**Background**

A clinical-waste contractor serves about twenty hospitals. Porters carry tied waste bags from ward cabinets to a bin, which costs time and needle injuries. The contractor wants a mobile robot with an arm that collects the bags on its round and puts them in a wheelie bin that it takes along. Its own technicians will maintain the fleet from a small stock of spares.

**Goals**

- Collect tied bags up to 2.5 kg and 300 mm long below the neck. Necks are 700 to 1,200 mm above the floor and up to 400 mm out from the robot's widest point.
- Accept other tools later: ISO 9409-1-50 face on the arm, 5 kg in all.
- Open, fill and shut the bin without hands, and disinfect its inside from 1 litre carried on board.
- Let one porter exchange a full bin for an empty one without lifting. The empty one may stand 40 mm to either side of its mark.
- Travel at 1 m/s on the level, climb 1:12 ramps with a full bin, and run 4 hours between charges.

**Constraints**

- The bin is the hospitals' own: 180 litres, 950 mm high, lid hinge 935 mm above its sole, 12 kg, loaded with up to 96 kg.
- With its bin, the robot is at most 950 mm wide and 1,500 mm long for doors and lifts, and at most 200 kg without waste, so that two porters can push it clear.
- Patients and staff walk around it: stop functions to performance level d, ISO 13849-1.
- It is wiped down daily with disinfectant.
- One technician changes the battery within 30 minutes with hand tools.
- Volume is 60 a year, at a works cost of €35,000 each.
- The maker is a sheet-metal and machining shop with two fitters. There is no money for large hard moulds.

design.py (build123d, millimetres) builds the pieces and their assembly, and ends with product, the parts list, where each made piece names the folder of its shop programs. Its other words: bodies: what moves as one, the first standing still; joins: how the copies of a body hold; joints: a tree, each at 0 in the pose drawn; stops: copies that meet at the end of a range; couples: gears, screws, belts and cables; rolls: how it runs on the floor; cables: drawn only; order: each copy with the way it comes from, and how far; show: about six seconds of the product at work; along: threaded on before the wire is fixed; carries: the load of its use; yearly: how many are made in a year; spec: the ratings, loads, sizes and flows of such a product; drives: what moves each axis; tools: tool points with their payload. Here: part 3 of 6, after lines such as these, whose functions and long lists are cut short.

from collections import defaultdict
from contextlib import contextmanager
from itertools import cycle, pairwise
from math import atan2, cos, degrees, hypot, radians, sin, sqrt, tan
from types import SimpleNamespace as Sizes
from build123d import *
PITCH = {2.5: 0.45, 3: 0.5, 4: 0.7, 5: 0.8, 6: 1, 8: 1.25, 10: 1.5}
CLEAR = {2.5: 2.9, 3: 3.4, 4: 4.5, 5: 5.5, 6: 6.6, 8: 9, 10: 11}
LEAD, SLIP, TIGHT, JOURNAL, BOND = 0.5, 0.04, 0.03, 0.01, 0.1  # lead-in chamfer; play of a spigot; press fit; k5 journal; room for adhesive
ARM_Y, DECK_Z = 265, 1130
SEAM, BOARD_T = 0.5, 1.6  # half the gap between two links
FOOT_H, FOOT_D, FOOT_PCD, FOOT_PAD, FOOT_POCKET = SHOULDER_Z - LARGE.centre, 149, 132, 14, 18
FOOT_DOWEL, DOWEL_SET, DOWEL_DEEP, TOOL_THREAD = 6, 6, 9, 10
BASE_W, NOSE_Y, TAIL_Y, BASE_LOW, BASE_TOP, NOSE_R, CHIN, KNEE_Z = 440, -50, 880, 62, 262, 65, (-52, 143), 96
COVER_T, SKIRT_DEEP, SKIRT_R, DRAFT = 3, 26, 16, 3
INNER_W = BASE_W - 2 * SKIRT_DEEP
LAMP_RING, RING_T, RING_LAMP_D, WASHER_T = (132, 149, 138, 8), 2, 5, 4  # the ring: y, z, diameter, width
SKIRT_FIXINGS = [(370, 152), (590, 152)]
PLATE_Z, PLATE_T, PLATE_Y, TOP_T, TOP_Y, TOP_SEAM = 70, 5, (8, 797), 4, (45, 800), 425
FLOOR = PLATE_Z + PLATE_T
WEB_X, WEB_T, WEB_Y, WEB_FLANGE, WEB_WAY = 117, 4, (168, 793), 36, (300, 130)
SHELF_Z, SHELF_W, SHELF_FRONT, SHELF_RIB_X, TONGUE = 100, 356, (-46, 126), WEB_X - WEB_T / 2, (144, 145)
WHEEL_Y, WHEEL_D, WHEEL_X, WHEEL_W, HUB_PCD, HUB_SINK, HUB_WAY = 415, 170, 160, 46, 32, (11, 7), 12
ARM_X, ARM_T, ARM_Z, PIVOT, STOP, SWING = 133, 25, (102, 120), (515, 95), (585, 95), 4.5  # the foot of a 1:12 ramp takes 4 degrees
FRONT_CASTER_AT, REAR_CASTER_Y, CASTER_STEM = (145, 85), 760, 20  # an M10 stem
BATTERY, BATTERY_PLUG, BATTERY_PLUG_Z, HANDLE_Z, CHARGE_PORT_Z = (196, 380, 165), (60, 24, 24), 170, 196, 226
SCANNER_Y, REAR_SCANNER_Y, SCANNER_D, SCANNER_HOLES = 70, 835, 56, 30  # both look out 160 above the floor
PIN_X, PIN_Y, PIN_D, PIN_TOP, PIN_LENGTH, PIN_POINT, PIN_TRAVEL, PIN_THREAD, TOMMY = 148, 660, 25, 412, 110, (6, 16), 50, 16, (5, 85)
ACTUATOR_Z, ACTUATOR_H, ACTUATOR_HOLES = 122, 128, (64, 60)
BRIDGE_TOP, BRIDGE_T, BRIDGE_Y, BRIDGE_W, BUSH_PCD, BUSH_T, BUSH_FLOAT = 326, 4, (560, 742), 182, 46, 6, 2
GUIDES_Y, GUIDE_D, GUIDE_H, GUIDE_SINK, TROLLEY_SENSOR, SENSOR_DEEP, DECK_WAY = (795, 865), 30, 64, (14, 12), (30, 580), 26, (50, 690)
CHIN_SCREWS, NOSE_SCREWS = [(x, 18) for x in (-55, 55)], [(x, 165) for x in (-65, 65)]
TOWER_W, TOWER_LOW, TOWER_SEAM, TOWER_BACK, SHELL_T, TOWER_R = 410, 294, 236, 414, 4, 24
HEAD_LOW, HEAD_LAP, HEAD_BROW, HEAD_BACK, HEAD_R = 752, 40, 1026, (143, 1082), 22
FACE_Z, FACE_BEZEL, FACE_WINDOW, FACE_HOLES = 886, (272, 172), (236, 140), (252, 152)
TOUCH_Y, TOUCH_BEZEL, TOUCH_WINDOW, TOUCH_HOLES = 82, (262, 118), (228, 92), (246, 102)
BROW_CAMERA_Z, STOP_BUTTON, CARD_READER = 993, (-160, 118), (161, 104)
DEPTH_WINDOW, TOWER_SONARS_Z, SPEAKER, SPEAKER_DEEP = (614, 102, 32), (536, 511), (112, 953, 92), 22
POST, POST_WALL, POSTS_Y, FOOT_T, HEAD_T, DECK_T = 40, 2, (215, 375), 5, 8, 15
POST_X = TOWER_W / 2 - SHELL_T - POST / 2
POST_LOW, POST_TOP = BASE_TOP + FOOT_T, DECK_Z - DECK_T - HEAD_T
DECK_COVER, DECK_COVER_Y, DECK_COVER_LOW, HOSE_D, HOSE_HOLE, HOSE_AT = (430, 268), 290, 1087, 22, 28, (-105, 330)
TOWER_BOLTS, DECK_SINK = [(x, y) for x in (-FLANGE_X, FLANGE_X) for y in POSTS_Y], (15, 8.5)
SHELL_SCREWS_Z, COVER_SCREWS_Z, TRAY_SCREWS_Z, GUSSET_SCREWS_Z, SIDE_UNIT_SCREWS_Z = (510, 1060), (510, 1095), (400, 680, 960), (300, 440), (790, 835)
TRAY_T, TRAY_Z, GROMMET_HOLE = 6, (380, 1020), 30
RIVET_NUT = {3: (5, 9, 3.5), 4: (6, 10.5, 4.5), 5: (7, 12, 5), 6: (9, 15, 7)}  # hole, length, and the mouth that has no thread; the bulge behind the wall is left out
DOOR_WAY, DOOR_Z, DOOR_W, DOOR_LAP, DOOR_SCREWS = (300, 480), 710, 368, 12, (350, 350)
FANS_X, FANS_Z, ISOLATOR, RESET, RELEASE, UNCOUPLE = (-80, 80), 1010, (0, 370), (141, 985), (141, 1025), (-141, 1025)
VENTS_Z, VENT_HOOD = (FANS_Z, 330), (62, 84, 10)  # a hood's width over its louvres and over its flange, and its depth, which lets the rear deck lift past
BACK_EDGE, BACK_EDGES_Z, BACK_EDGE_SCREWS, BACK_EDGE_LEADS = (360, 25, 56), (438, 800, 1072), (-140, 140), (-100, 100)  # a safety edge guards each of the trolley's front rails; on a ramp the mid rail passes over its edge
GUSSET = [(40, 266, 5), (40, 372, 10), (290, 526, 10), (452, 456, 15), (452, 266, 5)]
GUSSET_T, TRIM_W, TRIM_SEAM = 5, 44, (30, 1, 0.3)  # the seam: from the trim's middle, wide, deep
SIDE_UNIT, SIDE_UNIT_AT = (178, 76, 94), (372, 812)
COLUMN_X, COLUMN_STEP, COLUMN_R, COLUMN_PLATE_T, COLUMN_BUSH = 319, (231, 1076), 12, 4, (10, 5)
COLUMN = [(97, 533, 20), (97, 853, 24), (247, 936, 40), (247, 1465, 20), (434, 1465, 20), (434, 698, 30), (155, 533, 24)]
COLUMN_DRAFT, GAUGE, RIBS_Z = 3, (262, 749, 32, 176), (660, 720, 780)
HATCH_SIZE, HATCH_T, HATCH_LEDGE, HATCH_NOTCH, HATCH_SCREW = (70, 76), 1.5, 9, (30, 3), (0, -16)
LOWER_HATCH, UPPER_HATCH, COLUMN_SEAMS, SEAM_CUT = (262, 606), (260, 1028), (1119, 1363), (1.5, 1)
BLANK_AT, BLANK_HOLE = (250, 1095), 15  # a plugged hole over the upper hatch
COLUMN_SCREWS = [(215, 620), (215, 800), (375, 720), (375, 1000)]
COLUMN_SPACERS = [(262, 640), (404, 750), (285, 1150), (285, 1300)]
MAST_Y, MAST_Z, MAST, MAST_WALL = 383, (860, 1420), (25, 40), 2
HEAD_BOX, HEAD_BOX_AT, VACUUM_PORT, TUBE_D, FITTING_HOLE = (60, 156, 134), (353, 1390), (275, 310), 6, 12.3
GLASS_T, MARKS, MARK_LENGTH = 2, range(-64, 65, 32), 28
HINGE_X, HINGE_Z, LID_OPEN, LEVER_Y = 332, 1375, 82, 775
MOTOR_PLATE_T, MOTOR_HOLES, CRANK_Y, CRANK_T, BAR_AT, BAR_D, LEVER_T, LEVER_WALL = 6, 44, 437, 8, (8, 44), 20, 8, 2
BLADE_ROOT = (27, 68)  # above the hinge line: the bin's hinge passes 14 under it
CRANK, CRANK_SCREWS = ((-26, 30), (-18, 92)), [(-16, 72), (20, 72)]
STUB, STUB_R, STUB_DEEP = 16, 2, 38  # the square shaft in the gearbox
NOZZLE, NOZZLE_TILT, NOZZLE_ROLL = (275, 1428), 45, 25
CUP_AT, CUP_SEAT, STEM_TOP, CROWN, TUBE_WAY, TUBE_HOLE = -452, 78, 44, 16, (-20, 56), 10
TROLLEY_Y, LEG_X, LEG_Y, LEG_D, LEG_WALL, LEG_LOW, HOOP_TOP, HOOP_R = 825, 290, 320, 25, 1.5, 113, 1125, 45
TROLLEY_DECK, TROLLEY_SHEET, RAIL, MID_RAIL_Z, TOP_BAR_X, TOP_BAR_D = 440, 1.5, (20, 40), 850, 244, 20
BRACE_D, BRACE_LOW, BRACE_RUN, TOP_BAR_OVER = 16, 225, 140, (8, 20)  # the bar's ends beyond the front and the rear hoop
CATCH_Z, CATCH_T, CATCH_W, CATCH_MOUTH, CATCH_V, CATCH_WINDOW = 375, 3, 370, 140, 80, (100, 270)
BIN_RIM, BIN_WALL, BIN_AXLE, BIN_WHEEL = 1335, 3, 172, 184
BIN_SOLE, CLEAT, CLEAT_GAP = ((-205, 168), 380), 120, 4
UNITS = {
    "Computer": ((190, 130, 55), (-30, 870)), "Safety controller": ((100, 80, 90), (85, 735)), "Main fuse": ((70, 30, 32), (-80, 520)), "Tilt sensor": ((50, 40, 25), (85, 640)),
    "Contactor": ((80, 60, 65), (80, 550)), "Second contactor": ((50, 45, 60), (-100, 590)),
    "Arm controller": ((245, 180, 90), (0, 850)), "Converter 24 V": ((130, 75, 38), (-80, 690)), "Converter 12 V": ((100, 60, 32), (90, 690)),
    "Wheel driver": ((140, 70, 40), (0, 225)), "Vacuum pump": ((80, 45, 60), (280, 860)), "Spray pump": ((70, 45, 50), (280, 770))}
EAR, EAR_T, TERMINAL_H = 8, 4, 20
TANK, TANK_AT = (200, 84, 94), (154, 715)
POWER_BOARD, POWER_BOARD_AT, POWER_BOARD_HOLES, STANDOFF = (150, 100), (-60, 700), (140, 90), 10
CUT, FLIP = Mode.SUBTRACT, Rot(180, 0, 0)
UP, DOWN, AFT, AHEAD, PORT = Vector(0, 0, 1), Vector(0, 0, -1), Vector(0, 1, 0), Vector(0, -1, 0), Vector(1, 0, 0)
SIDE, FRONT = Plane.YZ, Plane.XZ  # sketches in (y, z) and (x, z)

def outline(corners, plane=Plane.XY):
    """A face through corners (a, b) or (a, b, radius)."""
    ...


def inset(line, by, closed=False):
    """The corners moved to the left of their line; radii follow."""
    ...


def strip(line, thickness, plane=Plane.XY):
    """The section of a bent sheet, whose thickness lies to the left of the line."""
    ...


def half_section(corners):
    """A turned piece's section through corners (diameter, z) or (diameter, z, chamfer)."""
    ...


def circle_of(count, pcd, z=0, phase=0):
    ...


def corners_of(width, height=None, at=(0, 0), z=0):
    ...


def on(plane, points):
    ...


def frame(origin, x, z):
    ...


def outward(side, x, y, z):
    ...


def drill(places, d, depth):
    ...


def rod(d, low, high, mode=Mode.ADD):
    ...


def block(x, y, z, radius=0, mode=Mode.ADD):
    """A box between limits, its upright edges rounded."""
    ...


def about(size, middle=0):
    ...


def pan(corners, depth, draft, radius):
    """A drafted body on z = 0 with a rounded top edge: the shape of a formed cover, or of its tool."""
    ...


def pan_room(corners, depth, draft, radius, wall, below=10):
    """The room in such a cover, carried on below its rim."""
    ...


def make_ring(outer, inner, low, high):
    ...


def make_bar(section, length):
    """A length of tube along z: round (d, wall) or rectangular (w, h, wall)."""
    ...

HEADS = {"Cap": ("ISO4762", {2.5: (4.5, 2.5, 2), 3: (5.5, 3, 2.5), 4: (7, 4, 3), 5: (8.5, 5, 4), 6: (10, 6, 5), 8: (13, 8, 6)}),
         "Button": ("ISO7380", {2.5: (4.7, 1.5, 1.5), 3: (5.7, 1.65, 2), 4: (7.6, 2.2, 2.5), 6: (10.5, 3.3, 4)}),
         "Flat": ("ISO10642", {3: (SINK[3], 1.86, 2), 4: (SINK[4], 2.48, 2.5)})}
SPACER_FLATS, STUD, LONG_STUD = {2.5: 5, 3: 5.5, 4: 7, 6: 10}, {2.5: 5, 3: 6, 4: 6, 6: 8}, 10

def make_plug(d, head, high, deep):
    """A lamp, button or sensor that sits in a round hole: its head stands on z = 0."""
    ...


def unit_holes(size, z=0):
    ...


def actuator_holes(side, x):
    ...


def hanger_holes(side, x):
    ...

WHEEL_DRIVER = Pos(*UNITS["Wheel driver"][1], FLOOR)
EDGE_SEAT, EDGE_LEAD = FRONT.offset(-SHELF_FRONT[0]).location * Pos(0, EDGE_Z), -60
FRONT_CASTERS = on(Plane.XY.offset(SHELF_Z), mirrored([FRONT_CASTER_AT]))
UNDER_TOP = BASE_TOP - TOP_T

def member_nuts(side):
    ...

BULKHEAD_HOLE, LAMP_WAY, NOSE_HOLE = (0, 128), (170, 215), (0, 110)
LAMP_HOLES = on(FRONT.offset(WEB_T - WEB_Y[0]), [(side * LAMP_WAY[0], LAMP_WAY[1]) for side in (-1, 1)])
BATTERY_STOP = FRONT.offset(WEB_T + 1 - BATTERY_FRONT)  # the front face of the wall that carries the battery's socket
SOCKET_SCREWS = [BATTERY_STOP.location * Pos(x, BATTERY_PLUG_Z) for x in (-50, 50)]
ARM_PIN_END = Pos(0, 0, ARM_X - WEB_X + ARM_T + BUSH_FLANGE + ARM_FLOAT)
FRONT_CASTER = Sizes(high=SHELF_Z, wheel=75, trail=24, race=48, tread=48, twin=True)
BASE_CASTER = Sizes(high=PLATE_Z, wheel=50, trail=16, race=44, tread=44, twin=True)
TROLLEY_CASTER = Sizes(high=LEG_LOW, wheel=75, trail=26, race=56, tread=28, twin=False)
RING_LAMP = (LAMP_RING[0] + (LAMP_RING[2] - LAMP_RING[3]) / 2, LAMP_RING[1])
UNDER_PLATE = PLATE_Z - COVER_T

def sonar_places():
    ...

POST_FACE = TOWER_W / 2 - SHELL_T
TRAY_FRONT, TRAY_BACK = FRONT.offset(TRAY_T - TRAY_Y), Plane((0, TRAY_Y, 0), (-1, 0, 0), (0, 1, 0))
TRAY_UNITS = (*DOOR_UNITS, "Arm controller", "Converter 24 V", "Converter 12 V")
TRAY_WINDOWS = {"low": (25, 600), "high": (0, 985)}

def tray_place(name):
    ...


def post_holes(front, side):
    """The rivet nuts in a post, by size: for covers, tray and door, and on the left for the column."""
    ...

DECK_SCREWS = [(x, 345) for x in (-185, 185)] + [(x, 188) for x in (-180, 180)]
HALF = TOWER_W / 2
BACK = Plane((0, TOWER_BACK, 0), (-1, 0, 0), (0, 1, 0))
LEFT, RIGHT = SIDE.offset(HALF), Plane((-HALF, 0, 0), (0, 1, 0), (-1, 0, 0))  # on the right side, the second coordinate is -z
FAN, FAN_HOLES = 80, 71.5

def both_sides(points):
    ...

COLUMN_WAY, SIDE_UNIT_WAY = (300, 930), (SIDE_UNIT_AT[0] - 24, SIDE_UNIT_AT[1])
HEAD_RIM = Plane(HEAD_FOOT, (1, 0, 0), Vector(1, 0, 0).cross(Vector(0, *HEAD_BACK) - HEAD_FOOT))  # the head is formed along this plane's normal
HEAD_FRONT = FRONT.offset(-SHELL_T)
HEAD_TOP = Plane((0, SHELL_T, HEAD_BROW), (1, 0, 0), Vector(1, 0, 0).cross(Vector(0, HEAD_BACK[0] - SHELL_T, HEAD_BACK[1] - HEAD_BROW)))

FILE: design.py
def make_head_apron():
    """It carries the head's slope on under the deck cover, and keeps fingers and drips off the electrics."""
    edge = round(hypot(HEAD_BACK[0] - SHELL_T, HEAD_BACK[1] - HEAD_BROW))
    with BuildPart() as part:
        block(about(2 * POST_FACE - 1), (edge, edge + 18), (0, COVER_T), 3)
        block(about(2 * (POST_FACE - HEAD_R - 7)), (edge - 12, edge + 5), (0, COVER_T), 3)
    return part.part


def make_display(bezel, window, holes):
    """A panel display: its bezel lies on z = 0, and its glass is sunk in the bezel."""
    with BuildPart() as part:
        block(about(bezel[0]), about(bezel[1]), (0, 6), 10)
        chamfer(part.edges().group_by(Axis.Z)[-1], 2)
        block(about(window[0] - 2), about(window[1] - 2), (-24, 0), 5)
        block(about(window[0] - 4), about(window[1] + 2), (2, 6), 4, CUT)
        drill([p * FLIP for p in corners_of(*holes)], 3, 5.5)
    return part.part


def make_glass(window):
    with BuildPart() as part:
        block(about(window[0] - 16), about(window[1] - 10), (2, 3), 2)
    return part.part


def make_camera(face, body, front, deep):
    """A camera bar: an oval face that stands `front` above z = 0, and a body behind it."""
    with BuildPart() as part:
        with BuildSketch():
            SlotOverall(*face)
        extrude(amount=front)
        with Locations((0, 0, front)):
            with GridLocations(face[0] / 3.5, 0, 3, 1):
                Cylinder(face[1] / 5, 1, mode=CUT)
        block(about(body[0]), about(body[1]), (-deep, 0), 4)
    return part.part


def make_stop_button():
    with BuildPart() as part:
        revolve(outline([(0, -40), (11, -40), (11, 1), (14, 1), (14, 8), (10, 8), (10, 14), (15, 14), (20, 28, 3), (0, 31)], FRONT), Axis.Z)
    return part.part


def make_stop_plate():
    return make_ring(50, 22.3, 0, 1)


def make_card_reader():
    with BuildPart() as part:
        block(about(38), about(56), (0, 4), 4)
        rod(12, -12, 0)
    return part.part


def make_speaker():
    d = SPEAKER[2]
    with BuildPart() as part:
        revolve(half_section([(0, -SPEAKER_DEEP), (28, -SPEAKER_DEEP), (28, -SHELL_T), (d - 23, -SHELL_T), (d - 23, 0), (d, 0), (d, 3, 1), (d - 10, 3), (d - 12, 1), (30, 1), (22, 2.5), (0, 2.5)]), Axis.Z)
    return part.part


def make_fan():
    with BuildPart() as part:
        block(about(FAN), about(FAN), (-25, 0), 4)
        add(make_ring(FAN - 4, 34, -25, 0), mode=CUT)
        with Locations((0, 0, -12)):
            with PolarLocations(27.5, 7):
                Box(23, 2, 18, rotation=(40, 0, 0))
        drill(corners_of(FAN_HOLES), 4, 25)
    return part.part


def make_isolator():
    with BuildPart() as part:
        rod(44, 0, 8)
        block(about(40), about(9), (8, 22), 4)
        rod(22, -45, 0)
    return part.part


def make_key_switch():
    with BuildPart() as part:
        add(make_plug(22, 30, 10, 45))
        block(about(16), about(2.5), (9, 24), 1)
    return part.part


DECK_PAN = ([(x, DECK_COVER_Y + y, 34) for x, y in ((-DECK_COVER[0] / 2, -DECK_COVER[1] / 2), (DECK_COVER[0] / 2, -DECK_COVER[1] / 2), (DECK_COVER[0] / 2, DECK_COVER[1] / 2), (-DECK_COVER[0] / 2, DECK_COVER[1] / 2))],
            DECK_Z + COVER_T - DECK_COVER_LOW, DRAFT, 8)


def make_deck_cover():
    top = Plane.XY.offset(DECK_PAN[1])
    with BuildPart() as part:
        add(pan(*DECK_PAN))
        add(pan_room(*DECK_PAN, COVER_T), mode=CUT)
        drill(on(top, [(0, ARM_Y)]), FOOT_D + 2, COVER_T)
        drill(on(top, [HOSE_AT]), HOSE_HOLE, COVER_T)
        drill(on(top, DECK_SCREWS), CLEAR[4], COVER_T)
    return part.part


def make_hose_gland():
    with BuildPart() as part:
        revolve(half_section([(HOSE_D + 1, -12), (HOSE_HOLE - 0.2, -12), (HOSE_HOLE - 0.2, 0), (36, 0), (36, 5, 1), (HOSE_D + 1, 5)]), Axis.Z)
    return part.part


def make_gusset():
    """Drawn in (y, z), about its middle plane."""
    with BuildPart() as part:
        extrude(outline(GUSSET), GUSSET_T / 2, both=True)
        drill([Pos(POSTS_Y[1], z, GUSSET_T / 2) for z in GUSSET_SCREWS_Z], CLEAR[4], GUSSET_T)
        with BuildSketch():
            with Locations((410, 385)):
                SlotOverall(46, 16, rotation=90)
        extrude(amount=GUSSET_T, both=True, mode=CUT)
    return part.part


TRIM_FROM, TRIM_TO = Vector(GUSSET[1][:2]), Vector(GUSSET[2][:2])
TRIM_AT = Pos((TRIM_FROM + TRIM_TO) / 2 + Vector(12, -4)) * Rot(0, 0, degrees(atan2((TRIM_TO - TRIM_FROM).Y, (TRIM_TO - TRIM_FROM).X)))


def make_trim():
    with BuildPart() as part:
        with BuildSketch():
            SlotOverall(round((TRIM_TO - TRIM_FROM).length, -1) - 30, TRIM_W)
        extrude(amount=GUSSET_T / 2, both=True)
        along, wide, deep = TRIM_SEAM
        block(about(wide, along), about(TRIM_W), (GUSSET_T / 2 - deep, GUSSET_T / 2), mode=CUT)
    return part.part


def make_side_unit():
    """The arm that carries the cabinet sensor; z runs out from the tower, y is down."""
    length, wide, high = SIDE_UNIT
    with BuildPart() as part:
        block(about(wide), about(high), (0, length), 8)
        fillet(part.edges().group_by(Axis.Z)[-1], 5)
        block(about(wide - 6), about(high - 6), (5, length - 3), 5, CUT)
        screws = [(POSTS_Y[1] - SIDE_UNIT_AT[0], SIDE_UNIT_AT[1] - z) for z in SIDE_UNIT_SCREWS_Z]
        drill(on(Plane.XY.offset(5), screws), CLEAR[4], 5)
        drill(on(Plane.XY.offset(length), screws), 9, 3)  # for the driver
        drill([Pos(SIDE_UNIT_WAY[0] - SIDE_UNIT_AT[0], 0, 5)], 14, 5)
        drill([SENSOR_AT], 18.3, 3)
        drill([ANTENNA_AT, BEACON_AT], 12.3, 3)
    return part.part


SENSOR_AT = Pos(-18, -18, SIDE_UNIT[0])
ANTENNA_AT = Pos(-18, SIDE_UNIT[2] / 2, 148) * Rot(-90, 0, 0)
BEACON_AT = Pos(-18, -SIDE_UNIT[2] / 2, 146) * Rot(90, 0, 0)


def make_antenna():
    with BuildPart() as part:
        rod(12, -10, 0)
        rod(18, 0, 20)
        block(about(16), about(22), (20, 116), 3)
    return part.part


# ---------------------------------------------------------------- column and lid opener
COLUMN_PAN = (COLUMN[::-1], COLUMN_X - HALF - 0.5, COLUMN_DRAFT, COLUMN_R)
COLUMN_RIM = SIDE.offset(HALF + 0.5)
ON_COLUMN = COLUMN_RIM.location.inverse()
PLATE_FACE = POST_FACE + COLUMN_BUSH[1] + COLUMN_PLATE_T, COLUMN_STEP[0] + COLUMN_PLATE_T  # below and above the step
LEAN = radians(COLUMN_DRAFT)


def front_wall(y, x, z):
    """A plane on one of the column's two front walls, which lean by the draft."""
    return Plane((x, y + (x - HALF - 0.5) * tan(LEAN), z), (cos(LEAN), sin(LEAN), 0), (sin(LEAN), -cos(LEAN), 0))


GAUGE_FACE = front_wall(COLUMN[0][0], *GAUGE[:2])
HATCH_FACES = [front_wall(COLUMN[0][0], *LOWER_HATCH), front_wall(COLUMN[2][0], *UPPER_HATCH)]
SEAM_FACES = [front_wall(COLUMN[2][0], (HALF + COLUMN_X) / 2, z) for z in COLUMN_SEAMS]
BLANK_FACE = front_wall(COLUMN[2][0], *BLANK_AT)
HATCH_SEAT = (HATCH_SIZE[0] + 1, HATCH_SIZE[1] + 1, 3.5)
HATCH_WAYS = [((0, 12), (HATCH_SIZE[0] - 2 * HATCH_LEDGE, 36, 4)), ((0, 0), (HATCH_SIZE[0] - 2 * HATCH_LEDGE - 6, HATCH_SIZE[1] - 2 * HATCH_LEDGE, 4))]
HATCH_MAGNETS = [Pos(side * (HATCH_SIZE[0] / 2 - 6), 0, -HATCH_T) for side in (-1, 1)]
PORT_FACE = Plane((VACUUM_PORT[0], VACUUM_PORT[1], COLUMN[3][1] - (VACUUM_PORT[0] - HALF - 0.5) * tan(LEAN)), (0, 1, 0), (sin(LEAN), 0, cos(LEAN)))
NOZZLE_FACE = Plane((NOZZLE[0], COLUMN[4][0] - (NOZZLE[0] - HALF - 0.5) * tan(LEAN), NOZZLE[1]), (cos(LEAN), -sin(LEAN), 0), (sin(LEAN), cos(LEAN), 0))
HEAD_WINDOW = ((320, 416), (HINGE_Z - 42, HINGE_Z + 42))
HEAD_SCREWS = [(292, HEAD_BOX_AT[1] - 45), (302, HEAD_BOX_AT[1] + 45), (395, HEAD_BOX_AT[1] + 50)]
RIB_Y, RIB_ANGLE, RIB, STEP_DEEP = 262, 30, (230, 8, 1.5), COLUMN_STEP[0] - HALF - 0.5


def make_column_cover():
    """Drawn in (y, z), with its rim on the drawing plane."""
    deep = COLUMN_PAN[1]
    face = Plane.XY.offset(deep)
    with BuildPart() as part:
        add(pan(*COLUMN_PAN))
        add(pan_room(*COLUMN_PAN, SHELL_T), mode=CUT)
        block((0, 600), (COLUMN_STEP[1], 1600), (-1, STEP_DEEP), mode=CUT)
        block(*HEAD_WINDOW, (deep - SHELL_T - 3, deep), 6, CUT)
        with BuildSketch(face):
            with Locations(*[(RIB_Y, z) for z in RIBS_Z]):
                SlotOverall(*RIB[:2], rotation=RIB_ANGLE)
        extrude(amount=-RIB[2], mode=CUT)
        drill(on(face, COLUMN_SPACERS + HEAD_SCREWS), CLEAR[4], SHELL_T)
        with BuildSketch(Plane(ON_COLUMN * frame(GAUGE_FACE.origin, (1, 0, 0), (0, -1, 0)))):
            RectangleRounded(*GAUGE[2:], 4)
        extrude(amount=SHELL_T + 2, both=True, mode=CUT)
        drill([ON_COLUMN * plane.location for plane in (PORT_FACE, NOZZLE_FACE)], FITTING_HOLE, SHELL_T + 1)
        drill([ON_COLUMN * BLANK_FACE.location], BLANK_HOLE, SHELL_T + 1)
        for wall, (at, way) in zip(HATCH_FACES, HATCH_WAYS):  # each hatch lies flush on a ledge
            with BuildSketch(Plane(ON_COLUMN * wall.location * Pos(0, 0, -HATCH_T))):
                RectangleRounded(*HATCH_SEAT)
            extrude(amount=HATCH_T + 1, dir=Plane(ON_COLUMN * FRONT.location).z_dir, mode=CUT)
            with BuildSketch(Plane(ON_COLUMN * frame((wall.location * Pos(*at)).position, (1, 0, 0), (0, -1, 0)))):
                RectangleRounded(*way)
            extrude(amount=SHELL_T + 2, both=True, mode=CUT)
        drill([ON_COLUMN * HATCH_FACES[0].location * Pos(*HATCH_SCREW)], RIVET_NUT[3][0], SHELL_T + 1)
        drill([ON_COLUMN * HATCH_FACES[1].location * p for p in HATCH_MAGNETS], 6 + BOND, SHELL_T)
        for wall in SEAM_FACES:
            with Locations(ON_COLUMN * wall.location):
                Box(deep + 10, SEAM_CUT[0], 2 * SEAM_CUT[1], mode=CUT)
    return part.part


def make_lower_hatch():
    """It shuts the way to the tank's drain."""
    with BuildPart() as part:
        block(*map(about, HATCH_SIZE), (-HATCH_T, 0), 3)
        drill([Pos(*HATCH_SCREW)], CLEAR[3], HATCH_T)
    return part.part


def make_upper_hatch():
    """It hangs on two magnets before the tubes and plugs, and has a notch for a fingernail."""
    with BuildPart() as part:
        block(*map(about, HATCH_SIZE), (-HATCH_T, 0), 3)
        block(about(HATCH_NOTCH[0]), about(2 * HATCH_NOTCH[1], HATCH_SIZE[1] / 2), (-HATCH_T, 0), 2, CUT)
    return part.part


def make_gauge_glass():
    with BuildPart() as part:
        block(about(GAUGE[2] + 12), about(GAUGE[3] + 4), (0, GLASS_T), 3)
        for mark in MARKS:
            block(about(MARK_LENGTH), about(0.2, mark), (GLASS_T - 0.3, GLASS_T), mode=CUT)
    return part.part

COLUMN_LINE = [(PLATE_FACE[0], 540), (PLATE_FACE[0], COLUMN_STEP[1], COLUMN_PLATE_T), (PLATE_FACE[1], COLUMN_STEP[1], 2 * COLUMN_PLATE_T), (PLATE_FACE[1], 1470)]
PUMPS = ("Vacuum pump", "Spray pump")
COLUMN_LOW = SIDE.offset(PLATE_FACE[0])
TANK_PLACE = COLUMN_LOW.location * Pos(*TANK_AT) * Rot(0, 0, 90)


def make_column_plate():
    with BuildPart() as part:
        extrude(strip(COLUMN_LINE, COLUMN_PLATE_T, FRONT), -600)
        extrude(outline(inset(COLUMN_PAN[0], SHELL_T + 2, True), SIDE), 400, mode=Mode.INTERSECT)
        drill(on(COLUMN_LOW, COLUMN_SCREWS), CLEAR[5], COLUMN_PLATE_T)
        drill(on(COLUMN_LOW, [COLUMN_WAY]), GROMMET_HOLE, COLUMN_PLATE_T)
        drill(on(COLUMN_LOW, COLUMN_SPACERS[:2]) + on(SIDE.offset(PLATE_FACE[1]), COLUMN_SPACERS[2:]), 4, COLUMN_PLATE_T)
        drill([COLUMN_LOW.location * Pos(*UNITS[name][1]) * p for name in PUMPS for p in unit_holes(UNITS[name][0])] + [TANK_PLACE * p for p in unit_holes(TANK)], 4, COLUMN_PLATE_T)
    return part.part


MAST_SCREW, DRIVER_WAY = Pos(0, COLUMN_SCREWS[3][0] - MAST_Y, COLUMN_SCREWS[3][1] - MAST_Z[0]) * Rot(0, 90, 0), 11


def make_mast():
    with BuildPart() as part:
        add(make_bar((*MAST, MAST_WALL), MAST_Z[1] - MAST_Z[0]))
        drill([MAST_SCREW * Pos(0, 0, MAST[0] / 2)], DRIVER_WAY, MAST[0])
    return part.part


def make_mast_foot():
    """The column's top screw bears inside it."""
    with BuildPart() as part:
        add(make_bar((*MAST, MAST_WALL), 190))
        drill([MAST_SCREW * Pos(0, 0, MAST[0] / 2)], DRIVER_WAY, MAST[0] / 2)
        drill([MAST_SCREW], CLEAR[5], MAST[0] / 2)
    return part.part


MOTOR_FACE = MAST_Y + MAST[1] / 2


def make_motor_plate():
    """Drawn in (x, z) about the lid's hinge line."""
    with BuildPart() as part:
        block((PLATE_FACE[1] + 5 - HINGE_X, 32), about(70), (0, MOTOR_PLATE_T), 5)
        drill([Pos(0, 0, MOTOR_PLATE_T)], 32, MOTOR_PLATE_T)
        drill(corners_of(MOTOR_HOLES, z=MOTOR_PLATE_T), CLEAR[5], MOTOR_PLATE_T)
    return part.part


def make_tank():
    length, wide, high = TANK
    with BuildPart() as part:
        block(about(length), about(wide), (0, high), 14)
        fillet(part.edges().group_by(Axis.Z)[-1], 8)
        block(about(length - 5), about(wide - 5), (2.5, high - 4), 12, CUT)
        block(about(length + 4 * EAR), about(24), (0, EAR_T), 3)
        with Locations(Pos(length / 2 - 2, -16, 55) * Rot(0, 90, 0)):  # vented cap
            rod(30, 0, 20)
        drill(unit_holes(TANK, EAR_T), CLEAR[4], EAR_T)
    return part.part


def make_lid_motor():
    """A worm gearmotor; z = 0 is its flange, and the shaft points to -z."""
    with BuildPart() as part:
        block((-66, 31), about(64), (0, 52), 8)
        with Locations(Pos(-46, -30, 27) * Rot(90, 0, 0)):
            rod(48, 0, 20)
            rod(46, 20, 125)
        revolve(half_section([(0, 0), (30.05, 0), (30.05, 12), (45, 12), (45, 28), (30.05, 28), (30.05, 52), (0, 52)]), Axis.Z, mode=CUT)
        drill([p * FLIP for p in corners_of(MOTOR_HOLES)], 5, 10)
    return part.part


def make_lid_sleeve():
    """The gearmotor's hollow shaft, with a square socket."""
    with BuildPart() as part:
        revolve(half_section([(6, 0), (30, 0), (30, 12.05), (44, 12.05), (44, 27.95), (30, 27.95), (30, 52), (6, 52)]), Axis.Z)
        block(about(STUB + 0.1), about(STUB + 0.1), (0, STUB_DEEP), mode=CUT)
    return part.part


STUB_LENGTH = CRANK_Y + CRANK_T + 2 - MOTOR_FACE + STUB_DEEP


def make_stub_shaft():
    with BuildPart() as part:
        block(about(STUB), about(STUB), (0, STUB_LENGTH), STUB_R)
        rod(CLEAR[6], 0, STUB_LENGTH, CUT)
    return part.part


def make_crank():
    with BuildPart() as part:
        block(*CRANK, (0, CRANK_T), 5)
        block(about(STUB + 0.3), about(STUB + 0.3), (0, CRANK_T), STUB_R, CUT)
        drill(on(Plane.XY.offset(CRANK_T), CRANK_SCREWS), CLEAR[6], CRANK_T)
    return part.part


def make_bar_flange():
    with BuildPart() as part:
        block(CRANK[0], (BAR_AT[1] - BAR_D, CRANK[1][1]), (0, CRANK_T), 5)
        drill([Pos(*BAR_AT, CRANK_T)], BAR_D + 0.3, CRANK_T)
        drill(on(Plane.XY.offset(CRANK_T), CRANK_SCREWS), 6, CRANK_T)
    return part.part


def make_lever_bar():
    return make_bar((BAR_D, LEVER_WALL), LEVER_Y + LEVER_T / 2 + 4 - CRANK_Y - CRANK_T - 1)


def make_lever():
    """Drawn as it lies on the shut lid, about the hinge line."""
    tip, (low, high) = CUP_AT + 18, BLADE_ROOT
    with BuildPart() as part:
        extrude(outline([(32, low, 6), (32, high, 6), (-30, high, 6), (-38, high - 8, 8), (tip, CUP_SEAT + 24, 4), (tip, CUP_SEAT - 10, 4), (-38, low, 20)]), LEVER_T)
        drill([Pos(*BAR_AT, LEVER_T)], BAR_D + 0.3, LEVER_T)
        drill([Pos(*TUBE_WAY, LEVER_T)], TUBE_HOLE, LEVER_T)
        drill([Pos(TUBE_WAY[0], low + 11, LEVER_T)], 7, LEVER_T)
    return part.part


def make_cup_tab():
    with BuildPart() as part:
        block((-16, 18), about(30), (0, LEVER_T), 2)
        drill([Pos(0, 0, LEVER_T)], CLEAR[10], LEVER_T)
    return part.part


def make_cup_stem():
    """A sprung stem with its straight hose end; z = 0 bears under the tab."""
    with BuildPart() as part:
        rod(8, CROWN + 21.7 - CUP_SEAT, -6)
        with BuildSketch(Plane.XY.offset(-6)):
            RegularPolygon(8, 6, major_radius=False)
        extrude(amount=6)
        rod(10, 0, 30)
        rod(8, 30, STEM_TOP)
        rod(4, -CUP_SEAT, STEM_TOP, CUT)
    return part.part


def make_suction_cup():
    with BuildPart() as part:
        revolve(half_section([(54, 0), (60, 0), (60, 1.5), (30, 12), (20, 16), (20, 30), (8, 30), (8, 22), (4, 22), (4, 9), (26, 9)]), Axis.Z)
    return part.part


def make_column_head():
    """The lid drive's cover; z runs out from the column, x along the robot."""
    deep, length, high = HEAD_BOX
    y, z = HEAD_BOX_AT
    with BuildPart() as part:
        block(about(length, y), about(high, z), (0, deep), 14)
        fillet(part.edges().group_by(Axis.Z)[-1], 10)
        block(about(length - 6, y), about(high - 6, z), (0, deep - 3), 11, CUT)
        fillet(part.edges(Select.LAST).group_by(Axis.Z)[-1], 7)
        block((y - length / 2 + 1, HEAD_WINDOW[0][0] - 8), about(high - 4, z), (0, 14), 12)
        block(about(16, HEAD_SCREWS[2][0]), (HEAD_SCREWS[2][1] - 8, z + high / 2 - 1), (0, 14), 4)
        drill([Pos(a, b) * FLIP for a, b in HEAD_SCREWS], 3.1, 14)
        with BuildSketch(SIDE.offset(y + length / 2)):  # a notch for the shaft
            with Locations((HINGE_Z, 0)):
                SlotCenterToCenter(2 * (HINGE_X - COLUMN_X), 1.5 * STUB, rotation=90)
        extrude(amount=-4, mode=CUT)
        drill([FILLER_AT], FITTING_HOLE, 3)
    return part.part


FILLER_AT = Pos(HEAD_BOX_AT[0] + 20, HEAD_BOX_AT[1] + HEAD_BOX[2] / 2, 32) * Rot(-90, 0, 0)

# ---------------------------------------------------------------- trolley and bin
RAIL_Z = TROLLEY_DECK - TROLLEY_SHEET - RAIL[1] / 2
BRACE_ANGLE = round(degrees(atan2(BRACE_RUN, RAIL_Z - RAIL[1] / 2 - BRACE_LOW)))
BRACE_LENGTH = (RAIL_Z - RAIL[1] / 2 - BRACE_LOW) / cos(radians(BRACE_ANGLE))


def make_hoop():
    with BuildPart() as part:
        with BuildLine(FRONT):
            FilletPolyline((-LEG_X, LEG_LOW), (-LEG_X, HOOP_TOP), (LEG_X, HOOP_TOP), (LEG_X, LEG_LOW), radius=HOOP_R)
        with BuildSketch(Plane.XY.offset(LEG_LOW)):
            with Locations((-LEG_X, 0)):
                Circle(LEG_D / 2)
                Circle(LEG_D / 2 - LEG_WALL, mode=CUT)
        sweep()
    return part.part


def cope_start(section):
    """How near to a leg's axis the ears of a tube reach; two rails at one leg meet in a mitre."""
    return round(sqrt((LEG_D / 2) ** 2 - (section[0] / 2) ** 2) + 0.2, 1) if len(section) == 2 else round(LEG_D / 2 * cos(radians(45)) + 0.1, 1)


def make_rail(section, span):
    """A tube along z from one leg's axis to the next, coped to both; the legs lie along y."""
    with BuildPart() as part:
        add(make_bar(section, span))
        with BuildSketch(FRONT):
            with Locations((0, 0), (0, span)):
                Circle(LEG_D / 2)
                Rectangle(2 * LEG_D, 2 * cope_start(section))
        extrude(amount=LEG_D, both=True, mode=CUT)
        if len(section) == 3:
            extrude(outline([(0, 0), (LEG_D, LEG_D), (LEG_D, span - LEG_D), (0, span), (-LEG_D, span - LEG_D), (-LEG_D, LEG_D)], FRONT), LEG_D, both=True, mode=Mode.INTERSECT)
    return part.part


def make_side_rail():
    return make_rail((*RAIL, LEG_WALL), 2 * LEG_Y)


def make_cross_rail():
    return make_rail((*RAIL, LEG_WALL), 2 * LEG_X)


def make_mid_rail():
    return make_rail((BRACE_D, LEG_WALL), 2 * LEG_X)


def make_top_bar():
    return make_bar((TOP_BAR_D, LEG_WALL), 2 * LEG_Y + sum(TOP_BAR_OVER))


BRACE_LEG = Rot(0, -BRACE_ANGLE, 0) * Pos(-LEG_D / 2, 0)  # the leg's axis, in the brace's frame


def make_brace():
    """Coped to the leg, and mitred under the side rail."""
    with BuildPart() as part:
        add(Pos(0, 0, -20) * make_bar((BRACE_D, LEG_WALL), BRACE_LENGTH + 40))
        with Locations(BRACE_LEG):
            Cylinder(LEG_D / 2, 100, mode=CUT)
            Box(2 * cope_start((BRACE_D, LEG_WALL)), 2 * LEG_D, 100, mode=CUT)
        split(bisect_by=Plane((0, 0, BRACE_LENGTH), z_dir=(sin(radians(BRACE_ANGLE)), 0, -cos(radians(BRACE_ANGLE)))))
    return part.part


def make_trolley_deck():
    with BuildPart() as part:
        block(about(2 * LEG_X + RAIL[0] - 6), about(2 * LEG_Y + RAIL[0] - 6), (0, TROLLEY_SHEET))
        for corner in corners_of(2 * LEG_X, 2 * LEG_Y):
            block(about(LEG_D + 2, corner.position.X), about(LEG_D + 2, corner.position.Y), (0, TROLLEY_SHEET), 4, CUT)
    return part.part


UNDER_DECK = TROLLEY_DECK - TROLLEY_SHEET
CATCH_LINE = [(-CATCH_W / 2, UNDER_DECK), (-CATCH_W / 2, CATCH_Z, 2 * CATCH_T), (CATCH_W / 2, CATCH_Z, 2 * CATCH_T), (CATCH_W / 2, UNDER_DECK)]


def make_catch():
    """A channel under the deck, with a V and a slot for the guide posts, a hole for one pin and a slot for the other. Its rear edge has no V, so it docks one way only."""
    end, half, stop = LEG_Y - RAIL[0] / 2, GUIDE_D / 2 + 0.5, GUIDES_Y[1] - TROLLEY_Y
    with BuildPart() as part:
        extrude(strip(CATCH_LINE, CATCH_T, FRONT), end, both=True)
        drill([Pos(PIN_X, PIN_Y - TROLLEY_Y, CATCH_Z + CATCH_T)], PIN_D + 0.6, CATCH_T)
        with BuildSketch(Plane.XY.offset(CATCH_Z)):
            with Locations((-PIN_X, PIN_Y - TROLLEY_Y)):
                SlotCenterToCenter(2 * BUSH_FLOAT, PIN_D + 0.6)
            with Locations((0, stop - 0.5)):
                Circle(half)
            flank = [(CATCH_MOUTH / 2, -end), (half, CATCH_V - end, 20), (half, stop - 0.5)]
            add(outline(flank + [(-x, *rest) for x, *rest in flank[::-1]]))
            with Locations((0, sum(CATCH_WINDOW) / 2)):  # a window, to lighten it and to hose it out
                RectangleRounded(CATCH_W - 70, CATCH_WINDOW[1] - CATCH_WINDOW[0], 20)
        extrude(amount=CATCH_T, mode=CUT)
    return part.part


def make_cleat():
    return make_bar((*RAIL, LEG_WALL), CLEAT)


def bin_sections(wall):
    for z, (near, far), wide in ((TROLLEY_DECK + wall, *BIN_SOLE), (BIN_RIM + wall, (-298, 246), 506)):
        yield outline([(x, y, 45 - wall) for x, y in ((near + wall, wall - wide / 2), (far - wall, wall - wide / 2), (far - wall, wide / 2 - wall), (near + wall, wide / 2 - wall))], Plane.XY.offset(z))


HANDLES_Y = (90, 230)


def make_bin():
    with BuildPart() as part:
        loft(list(bin_sections(0)))
        block((-362, 272), about(560), (BIN_RIM - 50, BIN_RIM), 30)
        block((-374, -300), about(570), (BIN_RIM - 50, BIN_RIM - 28), 12)
        for y in (-190, -70, 70, 190):  # ribs under the lip
            extrude(outline([(-345, BIN_RIM - 49), (-270, BIN_RIM - 49), (-270, BIN_RIM - 170)], FRONT.offset(y)), 3, both=True)
        for side in (-1, 1):
            for y in HANDLES_Y:
                extrude(outline([(225, BIN_RIM - 110), (HINGE_X + 13, HINGE_Z - 24, 12), (HINGE_X + 13, HINGE_Z + 13, 12), (HINGE_X - 16, HINGE_Z + 13, 12), (HINGE_X - 40, BIN_RIM - 3), (225, BIN_RIM - 3)], FRONT.offset(side * y)), 5, both=True)
            with Locations(Pos(HINGE_X, side * sum(HANDLES_Y) / 2, HINGE_Z) * Rot(90, 0, 0)):
                Cylinder(10, HANDLES_Y[1] - HANDLES_Y[0])
        axle = Pos(BIN_AXLE, 0, TROLLEY_DECK + BIN_WHEEL / 2) * Rot(90, 0, 0)
        loft(list(bin_sections(BIN_WALL)), mode=CUT)
        with Locations(axle):
            Cylinder(18, 440)
            Cylinder(10.1, 440, mode=CUT)
    return part.part


def make_bin_wheels():
    with BuildPart() as part:
        rod(20, -250, 250)
        for side in (-1, 1):
            r = BIN_WHEEL / 2
            revolve(outline([(0, side * 221), (r - 26, side * 221), (r - 24, side * 226), (r, side * 226, 10), (r, side * 268, 10), (r - 24, side * 268), (r - 28, side * 258), (18, side * 258), (16, side * 266), (0, side * 266)], FRONT), Axis.Z)
    return part.part


def make_lid():
    """Drawn shut, about its hinge line."""
    low, near, far = BIN_RIM - HINGE_Z, -700, -58
    with BuildPart() as part:
        block((near, far), about(564), (low, -8), 45)
        fillet(part.edges().group_by(Axis.Z)[-1], 8)
        add(Pos(0, 0, -9) * pan([(near + 60, -225, 70), (far - 110, -225, 70), (far - 110, 225, 70), (near + 60, 225, 70)], CROWN + 9, 50, 6))
        block((near + 4, far - 4), about(556), (low, -14), 42, CUT)
        block((near + 90, far - 140), about(390), (-15, CROWN - 4), 45, CUT)
        for side in (-1, 1):
            for y in (HANDLES_Y[0] + 11.2, HANDLES_Y[1] - 11.2):
                extrude(outline([(-135, -10), (-60, -22), (0, -17, 14), (18, 0, 14), (0, 17, 14), (-135, 4, 5)], FRONT.offset(side * y)), 6, both=True)
        with Locations(Rot(90, 0, 0)):
            Cylinder(10.15, 600, mode=CUT)
    return part.part


# ---------------------------------------------------------------- how it goes together
PLACES, BODIES, STEPS = defaultdict(list), defaultdict(list, base=[]), [[]]
JOINS, JOINTS, STOPS, COUPLES, DRIVES, CABLES, WHEELS, FASTENERS = [], [], [], [], [], [], [], {}


def xyz(vector):
    return [round(v, 4) + 0 for v in Vector(vector)]


def axis_of(place):
    return Plane(place).z_dir


def put(name, place=Pos(), body="base"):
    PLACES[name].append(place)
    BODIES[body].append(copy := f"{name}-{len(PLACES[name])}")
    return copy


def step(copies, way=None, travel=60, **words):
    STEPS[-1].append({"put": list(copies), **({"from": xyz(way), "travel": travel} if way is not None and STEPS[-1] else {}), **words})


def fit(name, place=Pos(), way=None, travel=60, body="base", **joins):
    """One piece in a step of its own; each further word is a join to the copies named."""
    step([copy := put(name, place, body)], way, travel)
    JOINS.extend([copy, other, how] for how, others in joins.items() for other in ([others] if isinstance(others, str) else others))
    return copy


@contextmanager
def group(name, way, travel, **words):
    STEPS.append([])
    yield
    steps = STEPS.pop()
    STEPS[-1].append({"group": name, "steps": steps})
    step(["@" + name], way, travel, **words)


def fasten(name, places, length, body, beyond=2, **words):
    ways = defaultdict(list)
    for place in places:
        ways[tuple(xyz(axis_of(place)))].append(put(name, place, body))
    for way, copies in ways.items():
        step(copies, None if words else way, length + beyond, **words)


def screws(kind, d, length, places, body="base", strong=False, **words):
    """Stainless A2-70, or class 12.9 if strong; all are set with threadlocker."""
    FASTENERS[name := f"{kind} screw M{d}x{length}"] = {"bought": f"{HEADS[kind][0]} M{d}x{length}", "finish": "blackened steel" if strong else "stainless steel"}
    fasten(name, places, length, body, **words)


def thread(d, start, end, male=False):
    return {"male": male, "d": d, "pitch": PITCH[d], "from": xyz(start), "to": xyz(end)}


def spacers(d, length, places, body="base", stud=None):
    FASTENERS[name := f"Spacer M{d}x{length}"] = {
        "bought": f"hexagon spacer M{d} x {length}, male and female", "material": "steel", "finish": "zinc steel",
        "threads": [thread(d, (0, 0, 0), (0, 0, -(stud or STUD[d])), True), thread(d, (0, 0, length), (0, 0, length - 3 * d))]}
    fasten(name, places, stud or STUD[d], body)


def dowels(d, length, places, host, body="base", how="press"):
    """Each stands on its place, and comes from above it."""
    FASTENERS[name := f"Dowel {d}x{length}"] = {"bought": f"ISO2338 {d}x{length}"}
    first = len(PLACES[name])
    fasten(name, places, length, body)
    JOINS.extend([f"{name}-{first + k + 1}", host, how] for k in range(len(places)))


def rivet_nuts(d, places, wall):
    FASTENERS[name := f"Rivet nut M{d}"] = {
        "bought": f"blind rivet nut M{d}, flush head", "material": "steel", "finish": "zinc steel", "threads": [thread(d, (0, 0, -RIVET_NUT[d][2]), (0, 0, -RIVET_NUT[d][1]))]}
    first = len(PLACES[name])
    fasten(name, places, RIVET_NUT[d][1], "base")
    JOINS.extend([f"{name}-{first + k + 1}", wall, "crimp"] for k in range(len(places)))


def in_panel(name, place, wall, d=12, deep=20):
    """A part with a threaded shank, and its nut behind the wall."""
    fit(name, place, axis_of(place), deep)
    fit(f"Panel nut M{d}", place * Pos(0, 0, -wall) * FLIP, -axis_of(place), deep)


def joint(name, kind, parent, child, at, axis, **words):
    JOINTS.append({"name": name, "type": kind, "on": parent, "moves": child, "at": xyz(at), "axis": xyz(axis), **words})


def drive(name, fixed, moving, rated, peak, speed):
    DRIVES.append({"joint": name, "by": [fixed, moving], "rated": rated, "peak": peak, "speed": speed, "brake": True})


def fit_back_edge(seat):
    fit("Back edge", seat, AFT, 10)
    screws("Button", 4, 10, [seat * Pos(x, 0, -SHELL_T) * FLIP for x in BACK_EDGE_SCREWS])


def fit_caster(name, kind, c, place, body, way=DOWN):
    axle = place * Pos(0, c.trail, c.wheel / 2 - c.high) * Rot(0, 90, 0)
    parts = [put(f"{kind} top", place, body), put(f"{kind} fork", place, name + " fork"), put(f"{kind} wheel", axle, name + " wheel")]
    sleeve = [put(f"{kind} sleeve", place, body)] if c is TROLLEY_CASTER else []
    step(parts + sleeve, way, 60)
    joint(name + " swivel", "hinge", body, name + " fork", place.position + DOWN * 9, UP)
    joint(name, "hinge", name + " fork", name + " wheel", axle.position, PORT)
    WHEELS.append([name, parts[2]])
    return (sleeve + parts)[0]


# The chassis: a welded spine on two casters in front, and on a rocker at each side
SIDES = {"left": 1, "right": -1}
with group("chassis", UP, 10):
    bottom = fit("Bottom plate")
    members = [fit(name, way=UP, weld=bottom) for name in ("Left member", "Right member")]
    bulkhead = fit("Bulkhead", way=UP, weld=[bottom, *members])
    fit("Battery wall", way=UP, travel=200, weld=[bottom, *members])
    shelf = fit("Front shelf", way=AHEAD, weld=bulkhead)
    for member, side in zip(members, SIDES.values()):
        fit("Shelf rib", SIDE.offset(side * SHELF_RIB_X).location, UP, weld=[shelf, bulkhead])
        fit("Tail plate", frame((0, WEB_Y[1] + WEB_T / 2, 0), PORT * side, AHEAD * side), AFT, weld=member)
        for at in (PIVOT, STOP):
            fit("Arm pin", outward(side, WEB_X, *at), PORT * side, 10, weld=member)
        rivet_nuts(6, member_nuts(side), member)
fit("Loom grommet", FRONT.offset(WEB_T - WEB_Y[0]).location * Pos(*BULKHEAD_HOLE), AHEAD, 10, press=bulkhead)
for place in LAMP_HOLES:
    fit("Grommet", place, AHEAD, 10, press=bulkhead)
for k, place in enumerate(FRONT_CASTERS):
    fit_caster(f"caster {k + 1}", "Front caster", FRONT_CASTER, place * Rot(0, 0, 180), "base")
    fit("Lock nut M10", place * Pos(0, 0, WEB_T), UP, 20)
for (word, side), member in zip(SIDES.items(), members):
    swing, wheel, middle = f"{word} swing arm", f"{word} wheel", side * (ARM_X + ARM_T / 2)
    hub = outward(side, ARM_X + ARM_T, WHEEL_Y, WHEEL_D / 2)
    fit("Loom grommet", outward(side, WEB_X, *WEB_WAY), PORT * side, 10, press=member)
    with group(f"{word} drive", PORT * side, 120):
        arm = fit("Swing arm", SIDE.offset(middle).location, body=swing)
        for place in (outward(side, ARM_X, *PIVOT) * FLIP, outward(side, ARM_X + ARM_T, *PIVOT)):
            fit("Pivot bush", place, axis_of(place), 15, swing, press=arm)
        step([stator := put("Hub stator", hub, swing), tyre := put("Hub wheel", hub, wheel)], PORT * side, 20)
        screws("Cap", 6, 30, [hub * p * FLIP for p in circle_of(4, HUB_PCD, HUB_SINK[1] - ARM_T, 45)], swing)
        fit_caster(f"{word} caster", "Base caster", BASE_CASTER, Pos(middle, REAR_CASTER_Y, PLATE_Z), swing)
    ends, pin = [outward(side, WEB_X, *at) * ARM_PIN_END for at in (PIVOT, STOP)], f"Arm pin-{3 - side}"
    step([put("Pin washer", end) for end in ends], PORT * side, 10)
    screws("Cap", 8, 16, [end * Pos(0, 0, 2) for end in ends])
    joint(swing, "hinge", "base", swing, (middle, *PIVOT), PORT, range=[-SWING, SWING])  # it rocks only where the floor is uneven
    joint(wheel, "hinge", swing, wheel, (side * (WHEEL_X + WHEEL_W / 2), WHEEL_Y, WHEEL_D / 2), PORT)
    STOPS += [{"joint": swing, "at": end, "between": [arm, pin]} for end in (-SWING, SWING)]
    drive(wheel, stator, tyre, 12, 30, 880)
    WHEELS.append([wheel, tyre])
    step([put("Skirt hanger", Pos(0, y) * Rot(0, 0, 90 - 90 * side)) for y, _ in SKIRT_FIXINGS], PORT * side, 110)
    screws("Cap", 5, 8, hanger_holes(side, WEB_X + WEB_T))
fit("Battery socket", BATTERY_STOP.location * Pos(0, BATTERY_PLUG_Z), AHEAD, 20)
screws("Cap", 4, 8, [p * Pos(0, 0, EAR_T) for p in SOCKET_SCREWS])
fit("Wheel driver", WHEEL_DRIVER, UP, 200)
screws("Cap", 4, 8, [WHEEL_DRIVER * p for p in unit_holes(UNITS["Wheel driver"][0], EAR_T)])

# The coupling: two actuators raise pins through the bridge
for word, side in SIDES.items():
    foot = Pos(side * PIN_X, PIN_Y, ACTUATOR_Z) * Rot(0, 0, 90 - 90 * side)
    step(pair := [put("Pin actuator", foot), put("Actuator rod", foot, f"{word} pin")], PORT * side, 100)
    screws("Cap", 5, 8, actuator_holes(side, WEB_X + EAR_T))
    joint(f"{word} pin", "slide", "base", f"{word} pin", (side * PIN_X, PIN_Y, BRIDGE_TOP - 12), UP, range=[-PIN_TRAVEL, 0])
    STOPS += [{"joint": f"{word} pin", "at": end, "between": pair} for end in (-PIN_TRAVEL, 0)]
    drive(f"{word} pin", *pair, 300, 500, 15)
with group("top plate", UP, 60):
    top_plate = fit("Top plate")
    fit("Loom grommet", Pos(*NOSE_HOLE, UNDER_TOP) * FLIP, DOWN, 10, press=top_plate)

# The base's covers. Sensors, lamps, speakers and trim are bonded in with sealant or foam tape: their own clips and rings are left out
with group("chin", AHEAD, 240):
    chin = fit("Chin")
    fit("Bumper facing", way=AHEAD, travel=40, glue=chin)
screws("Button", 4, 8, [p * FLIP for p in on(Plane.XY.offset(UNDER_PLATE), CHIN_SCREWS)])
fit("Switch strip", EDGE_SEAT, AHEAD, 20, glue=shelf)
fit("Laser scanner", Pos(0, SCANNER_Y, FLOOR), UP, 84)
screws("Button", 4, 12, [p * FLIP for p in corners_of(SCANNER_HOLES, at=(0, SCANNER_Y), z=PLATE_Z)])
with group("nose", AHEAD, 260):
    lip = fit("Lip")
    nose = fit("Nose cover", way=Vector(0, -1, 1).normalized(), glue=lip)
    for place in sonar_places():
        fit("Sonar", place, axis_of(place), 20, glue=nose)
    fit("Light band", way=UP, glue=nose)
    fit("Light strip", Pos(0, 32, BASE_TOP + COVER_T), UP, glue=nose)
screws("Button", 4, 8, on(Plane.XY.offset(BASE_TOP + COVER_T), NOSE_SCREWS))
for word, side in SIDES.items():
    with group(f"{word} skirt", PORT * side, 60):
        skirt = fit(f"{word.title()} skirt", frame((side * INNER_W / 2, 0, 0), AFT * side, PORT * side))
        fit("Light ring", SIDE.offset(side * (BASE_W + RING_T) / 2).location, PORT * side, 10, glue=skirt)
        fit("Ring lamp", outward(side, BASE_W / 2 - COVER_T, *RING_LAMP) * FLIP, PORT * -side, 10, glue=skirt)
    step([put("Cover washer", outward(side, BASE_W / 2, *at)) for at in SKIRT_FIXINGS], PORT * side, 10)
    screws("Button", 6, 12, [outward(side, BASE_W / 2 + WASHER_T, *at) for at in SKIRT_FIXINGS])

# The tower: a welded frame, the tray of electrics, and the covers
BACK_EDGES = [BACK.location * Pos(0, z, out) for z, out in zip(BACK_EDGES_Z, (0, SHELL_T, 0))]  # the middle one is on the service door
with group("tower frame", UP, 60):
    tower_foot = fit("Tower foot", Pos(0, 0, BASE_TOP))
    posts = [fit(f"{end} {word} post", Pos(side * POST_X, y), UP, weld=tower_foot) for end, y in zip(("Front", "Rear"), POSTS_Y) for word, side in SIDES.items()]
    fit("Tower top", Pos(0, 0, POST_TOP), UP, weld=posts)
    for post, (y, side) in zip(posts, ((y, side) for y in POSTS_Y for side in SIDES.values())):
        for d, places in post_holes(y == POSTS_Y[0], side):
            rivet_nuts(d, [Pos(side * POST_X, y) * place for place in places], post)
screws("Cap", 6, 25, on(Plane.XY.offset(POST_LOW), TOWER_BOLTS), path=[[0, 0, 100], [0, 700, 0]])
with group("tray", AHEAD, 120):
    tray = fit("Tray")
    for place in on(TRAY_FRONT, TRAY_WINDOWS.values()):
        fit("Tray grommet", place, AHEAD, 10, press=tray)
    POWER = TRAY_BACK.location * Pos(*POWER_BOARD_AT, STANDOFF)
    spacers(3, STANDOFF, [POWER * p for p in corners_of(*POWER_BOARD_HOLES, z=-STANDOFF)])
    for name in TRAY_UNITS:
        fit(name, tray_place(name), axis_of(tray_place(name)), 20)
        screws("Cap", 4, 10, [tray_place(name) * p for p in unit_holes(UNITS[name][0], EAR_T)])
    fit("Power board", POWER, AFT, 20)
    screws("Cap", 3, 6, [POWER * p for p in corners_of(*POWER_BOARD_HOLES, z=BOARD_T)])
screws("Cap", 4, 16, on(TRAY_FRONT, [(x, z) for x in (-POST_X, POST_X) for z in TRAY_SCREWS_Z]))
DOOR_PLACES = [BACK.location * p for p in corners_of(*DOOR_SCREWS, (0, DOOR_Z))]
spacers(4, 15, [p * Pos(0, 0, -SHELL_T - 15) for p in DOOR_PLACES], stud=LONG_STUD)
fit("Arm deck", Pos(0, 0, DECK_Z - DECK_T), UP)
screws("Cap", 8, 16, on(Plane.XY.offset(DECK_Z - DECK_SINK[1]), TOWER_BOLTS))
dowels(FOOT_DOWEL, 12, [Pos(0, ARM_Y, DECK_Z - DOWEL_SET) * p for p in circle_of(2, FOOT_PCD)], "Arm deck-1")
with group("tower front", AHEAD, 260):
    shell = fit("Tower shell")
    fit("Depth camera", FRONT.offset(-SHELL_T).location * Pos(0, DEPTH_WINDOW[0]), AFT, 20, glue=shell)
    for place in on(FRONT, [(0, z) for z in TOWER_SONARS_Z]):
        fit("Sonar", place, AHEAD, 20, glue=shell)
    with group("head", UP, 380):
        head = fit("Head", HEAD_RIM.location, glue=shell)
        for word, plane, at, holes in (("Face", HEAD_FRONT, FACE_Z, FACE_HOLES), ("Touch", HEAD_TOP, TOUCH_Y, TOUCH_HOLES)):
            place = plane.location * Pos(0, at)
            step(display := [put(f"{word} display", place), put(f"{word} glass", place)], plane.z_dir, 40)
            JOINS.append([*display, "glue"])
            screws("Button", 3, 8, [place * p * FLIP for p in corners_of(*holes, z=-COVER_T)])
        fit("Head apron", HEAD_TOP.location * Pos(0, 0, -2 * COVER_T), HEAD_TOP.y_dir, 30, glue=head)
        fit("Brow camera", HEAD_FRONT.location * Pos(0, BROW_CAMERA_Z - 4), AHEAD, 20, glue=head)
        fit("Stop plate", STOP_PLACE := HEAD_TOP.location * Pos(*STOP_BUTTON), HEAD_TOP.z_dir, 10)
        in_panel("Stop button", STOP_PLACE, COVER_T, 22, 45)
        in_panel("Card reader", HEAD_TOP.location * Pos(*CARD_READER), COVER_T)
    for place in both_sides([SPEAKER[:2]]):
        fit("Speaker", place, axis_of(place), 30, glue=shell)
with group("tower back", AFT, 220):
    back_cover = fit("Back cover")
    for x in FANS_X:
        fit("Fan", BACK.location * Pos(x, FANS_Z, -SHELL_T), AHEAD, 20)
        screws("Button", 4, 12, [BACK.location * p for p in corners_of(FAN_HOLES, at=(x, FANS_Z))])
        for z in VENTS_Z:
            fit("Vent hood", BACK.location * Pos(x, z), AFT, 20, glue=back_cover)
    for name, at in (("Isolator", ISOLATOR), ("Reset button", RESET), ("Release switch", RELEASE), ("Uncouple switch", UNCOUPLE)):
        in_panel(name, BACK.location * Pos(*at), SHELL_T, 22, 50)
    for seat in BACK_EDGES[::2]:
        fit_back_edge(seat)
screws("Button", 4, 16, both_sides([(y, z) for y, heights in zip(POSTS_Y, (SHELL_SCREWS_Z, COVER_SCREWS_Z)) for z in heights]))
with group("door", AFT, 20):
    fit("Service door", BACK.location * Pos(0, DOOR_Z))
    fit_back_edge(BACK_EDGES[1])
screws("Button", 4, 16, [p * Pos(0, 0, SHELL_T) for p in DOOR_PLACES])
for word, side in SIDES.items():
    gusset = fit("Gusset", SIDE.offset(side * (HALF + GUSSET_T / 2)).location, PORT * side, 30)
    fit("Trim", SIDE.offset(side * (HALF + 1.5 * GUSSET_T)).location * TRIM_AT * Rot(90 - 90 * side, 0, 0), PORT * side, 20, glue=gusset)
    screws("Button", 4, 20, [outward(side, HALF + GUSSET_T, POSTS_Y[1], z) for z in GUSSET_SCREWS_Z])
SIDE_PLACE = RIGHT.location * Pos(SIDE_UNIT_AT[0], -SIDE_UNIT_AT[1])

with group("side unit", -PORT, 40):
    side_unit = fit("Side unit", SIDE_PLACE)
    for name, at in (("Cabinet sensor", SENSOR_AT), ("Antenna", ANTENNA_AT), ("Beacon", BEACON_AT)):
        fit(name, SIDE_PLACE * at, axis_of(SIDE_PLACE * at), 30, glue=side_unit)
screws("Cap", 4, 20, [outward(-1, HALF + 5, POSTS_Y[1], z) for z in SIDE_UNIT_SCREWS_Z])
fit("Deck cover", Pos(0, 0, DECK_COVER_LOW), UP)
screws("Button", 4, 10, on(Plane.XY.offset(DECK_Z + COVER_T), DECK_SCREWS))
fit("Hose gland", Pos(*HOSE_AT, DECK_Z + COVER_T), UP, 30, glue="Deck cover-1")

# The column, with the tank, the pumps and the lid's drive
MOTOR = FRONT.offset(-MOTOR_FACE).location * Pos(HINGE_X, HINGE_Z)
LID = Pos(HINGE_X, 0, HINGE_Z) * Rot(0, LID_OPEN, 0)
step([put("Column bush", place) for place in on(SIDE.offset(POST_FACE), COLUMN_SCREWS)], PORT, 10)
with group("column", PORT, 60):
    column_plate = fit("Column plate")
    fit("Loom grommet", COLUMN_LOW.location * Pos(*COLUMN_WAY), PORT, 10, press=column_plate)
    mast_foot = fit("Mast foot", Pos(PLATE_FACE[0] + MAST[0] / 2, MAST_Y, MAST_Z[0]), PORT, weld=column_plate)
    mast = fit("Mast", Pos(PLATE_FACE[1] + MAST[0] / 2, MAST_Y, MAST_Z[0]), PORT, weld=[column_plate, mast_foot])
    fit("Motor plate", MOTOR * Pos(0, 0, -MOTOR_PLATE_T), AFT, weld=mast)
    step(lid_drive := [put("Lid motor", MOTOR), put("Lid sleeve", MOTOR * Rot(0, 0, -LID_OPEN), "lever")], AHEAD, 20)
    screws("Cap", 5, 12, [MOTOR * p * FLIP for p in corners_of(MOTOR_HOLES, z=-MOTOR_PLATE_T)])
    for name, place, size in [(name, COLUMN_LOW.location * Pos(*UNITS[name][1]), UNITS[name][0]) for name in PUMPS] + [("Tank", TANK_PLACE, TANK)]:
        fit(name, place, PORT, 20)
        screws("Cap", 4, 8, [place * p for p in unit_holes(size, EAR_T)])
    for face, points in zip(PLATE_FACE, (COLUMN_SPACERS[:2], COLUMN_SPACERS[2:])):
        spacers(4, round(COLUMN_X - SHELL_T - face), on(SIDE.offset(face), points))
screws("Cap", 5, 25, on(COLUMN_LOW, COLUMN_SCREWS[:3]) + on(SIDE.offset(PLATE_FACE[0] + MAST_WALL), COLUMN_SCREWS[3:]))
HEAD_PLACE = SIDE.offset(COLUMN_X).location
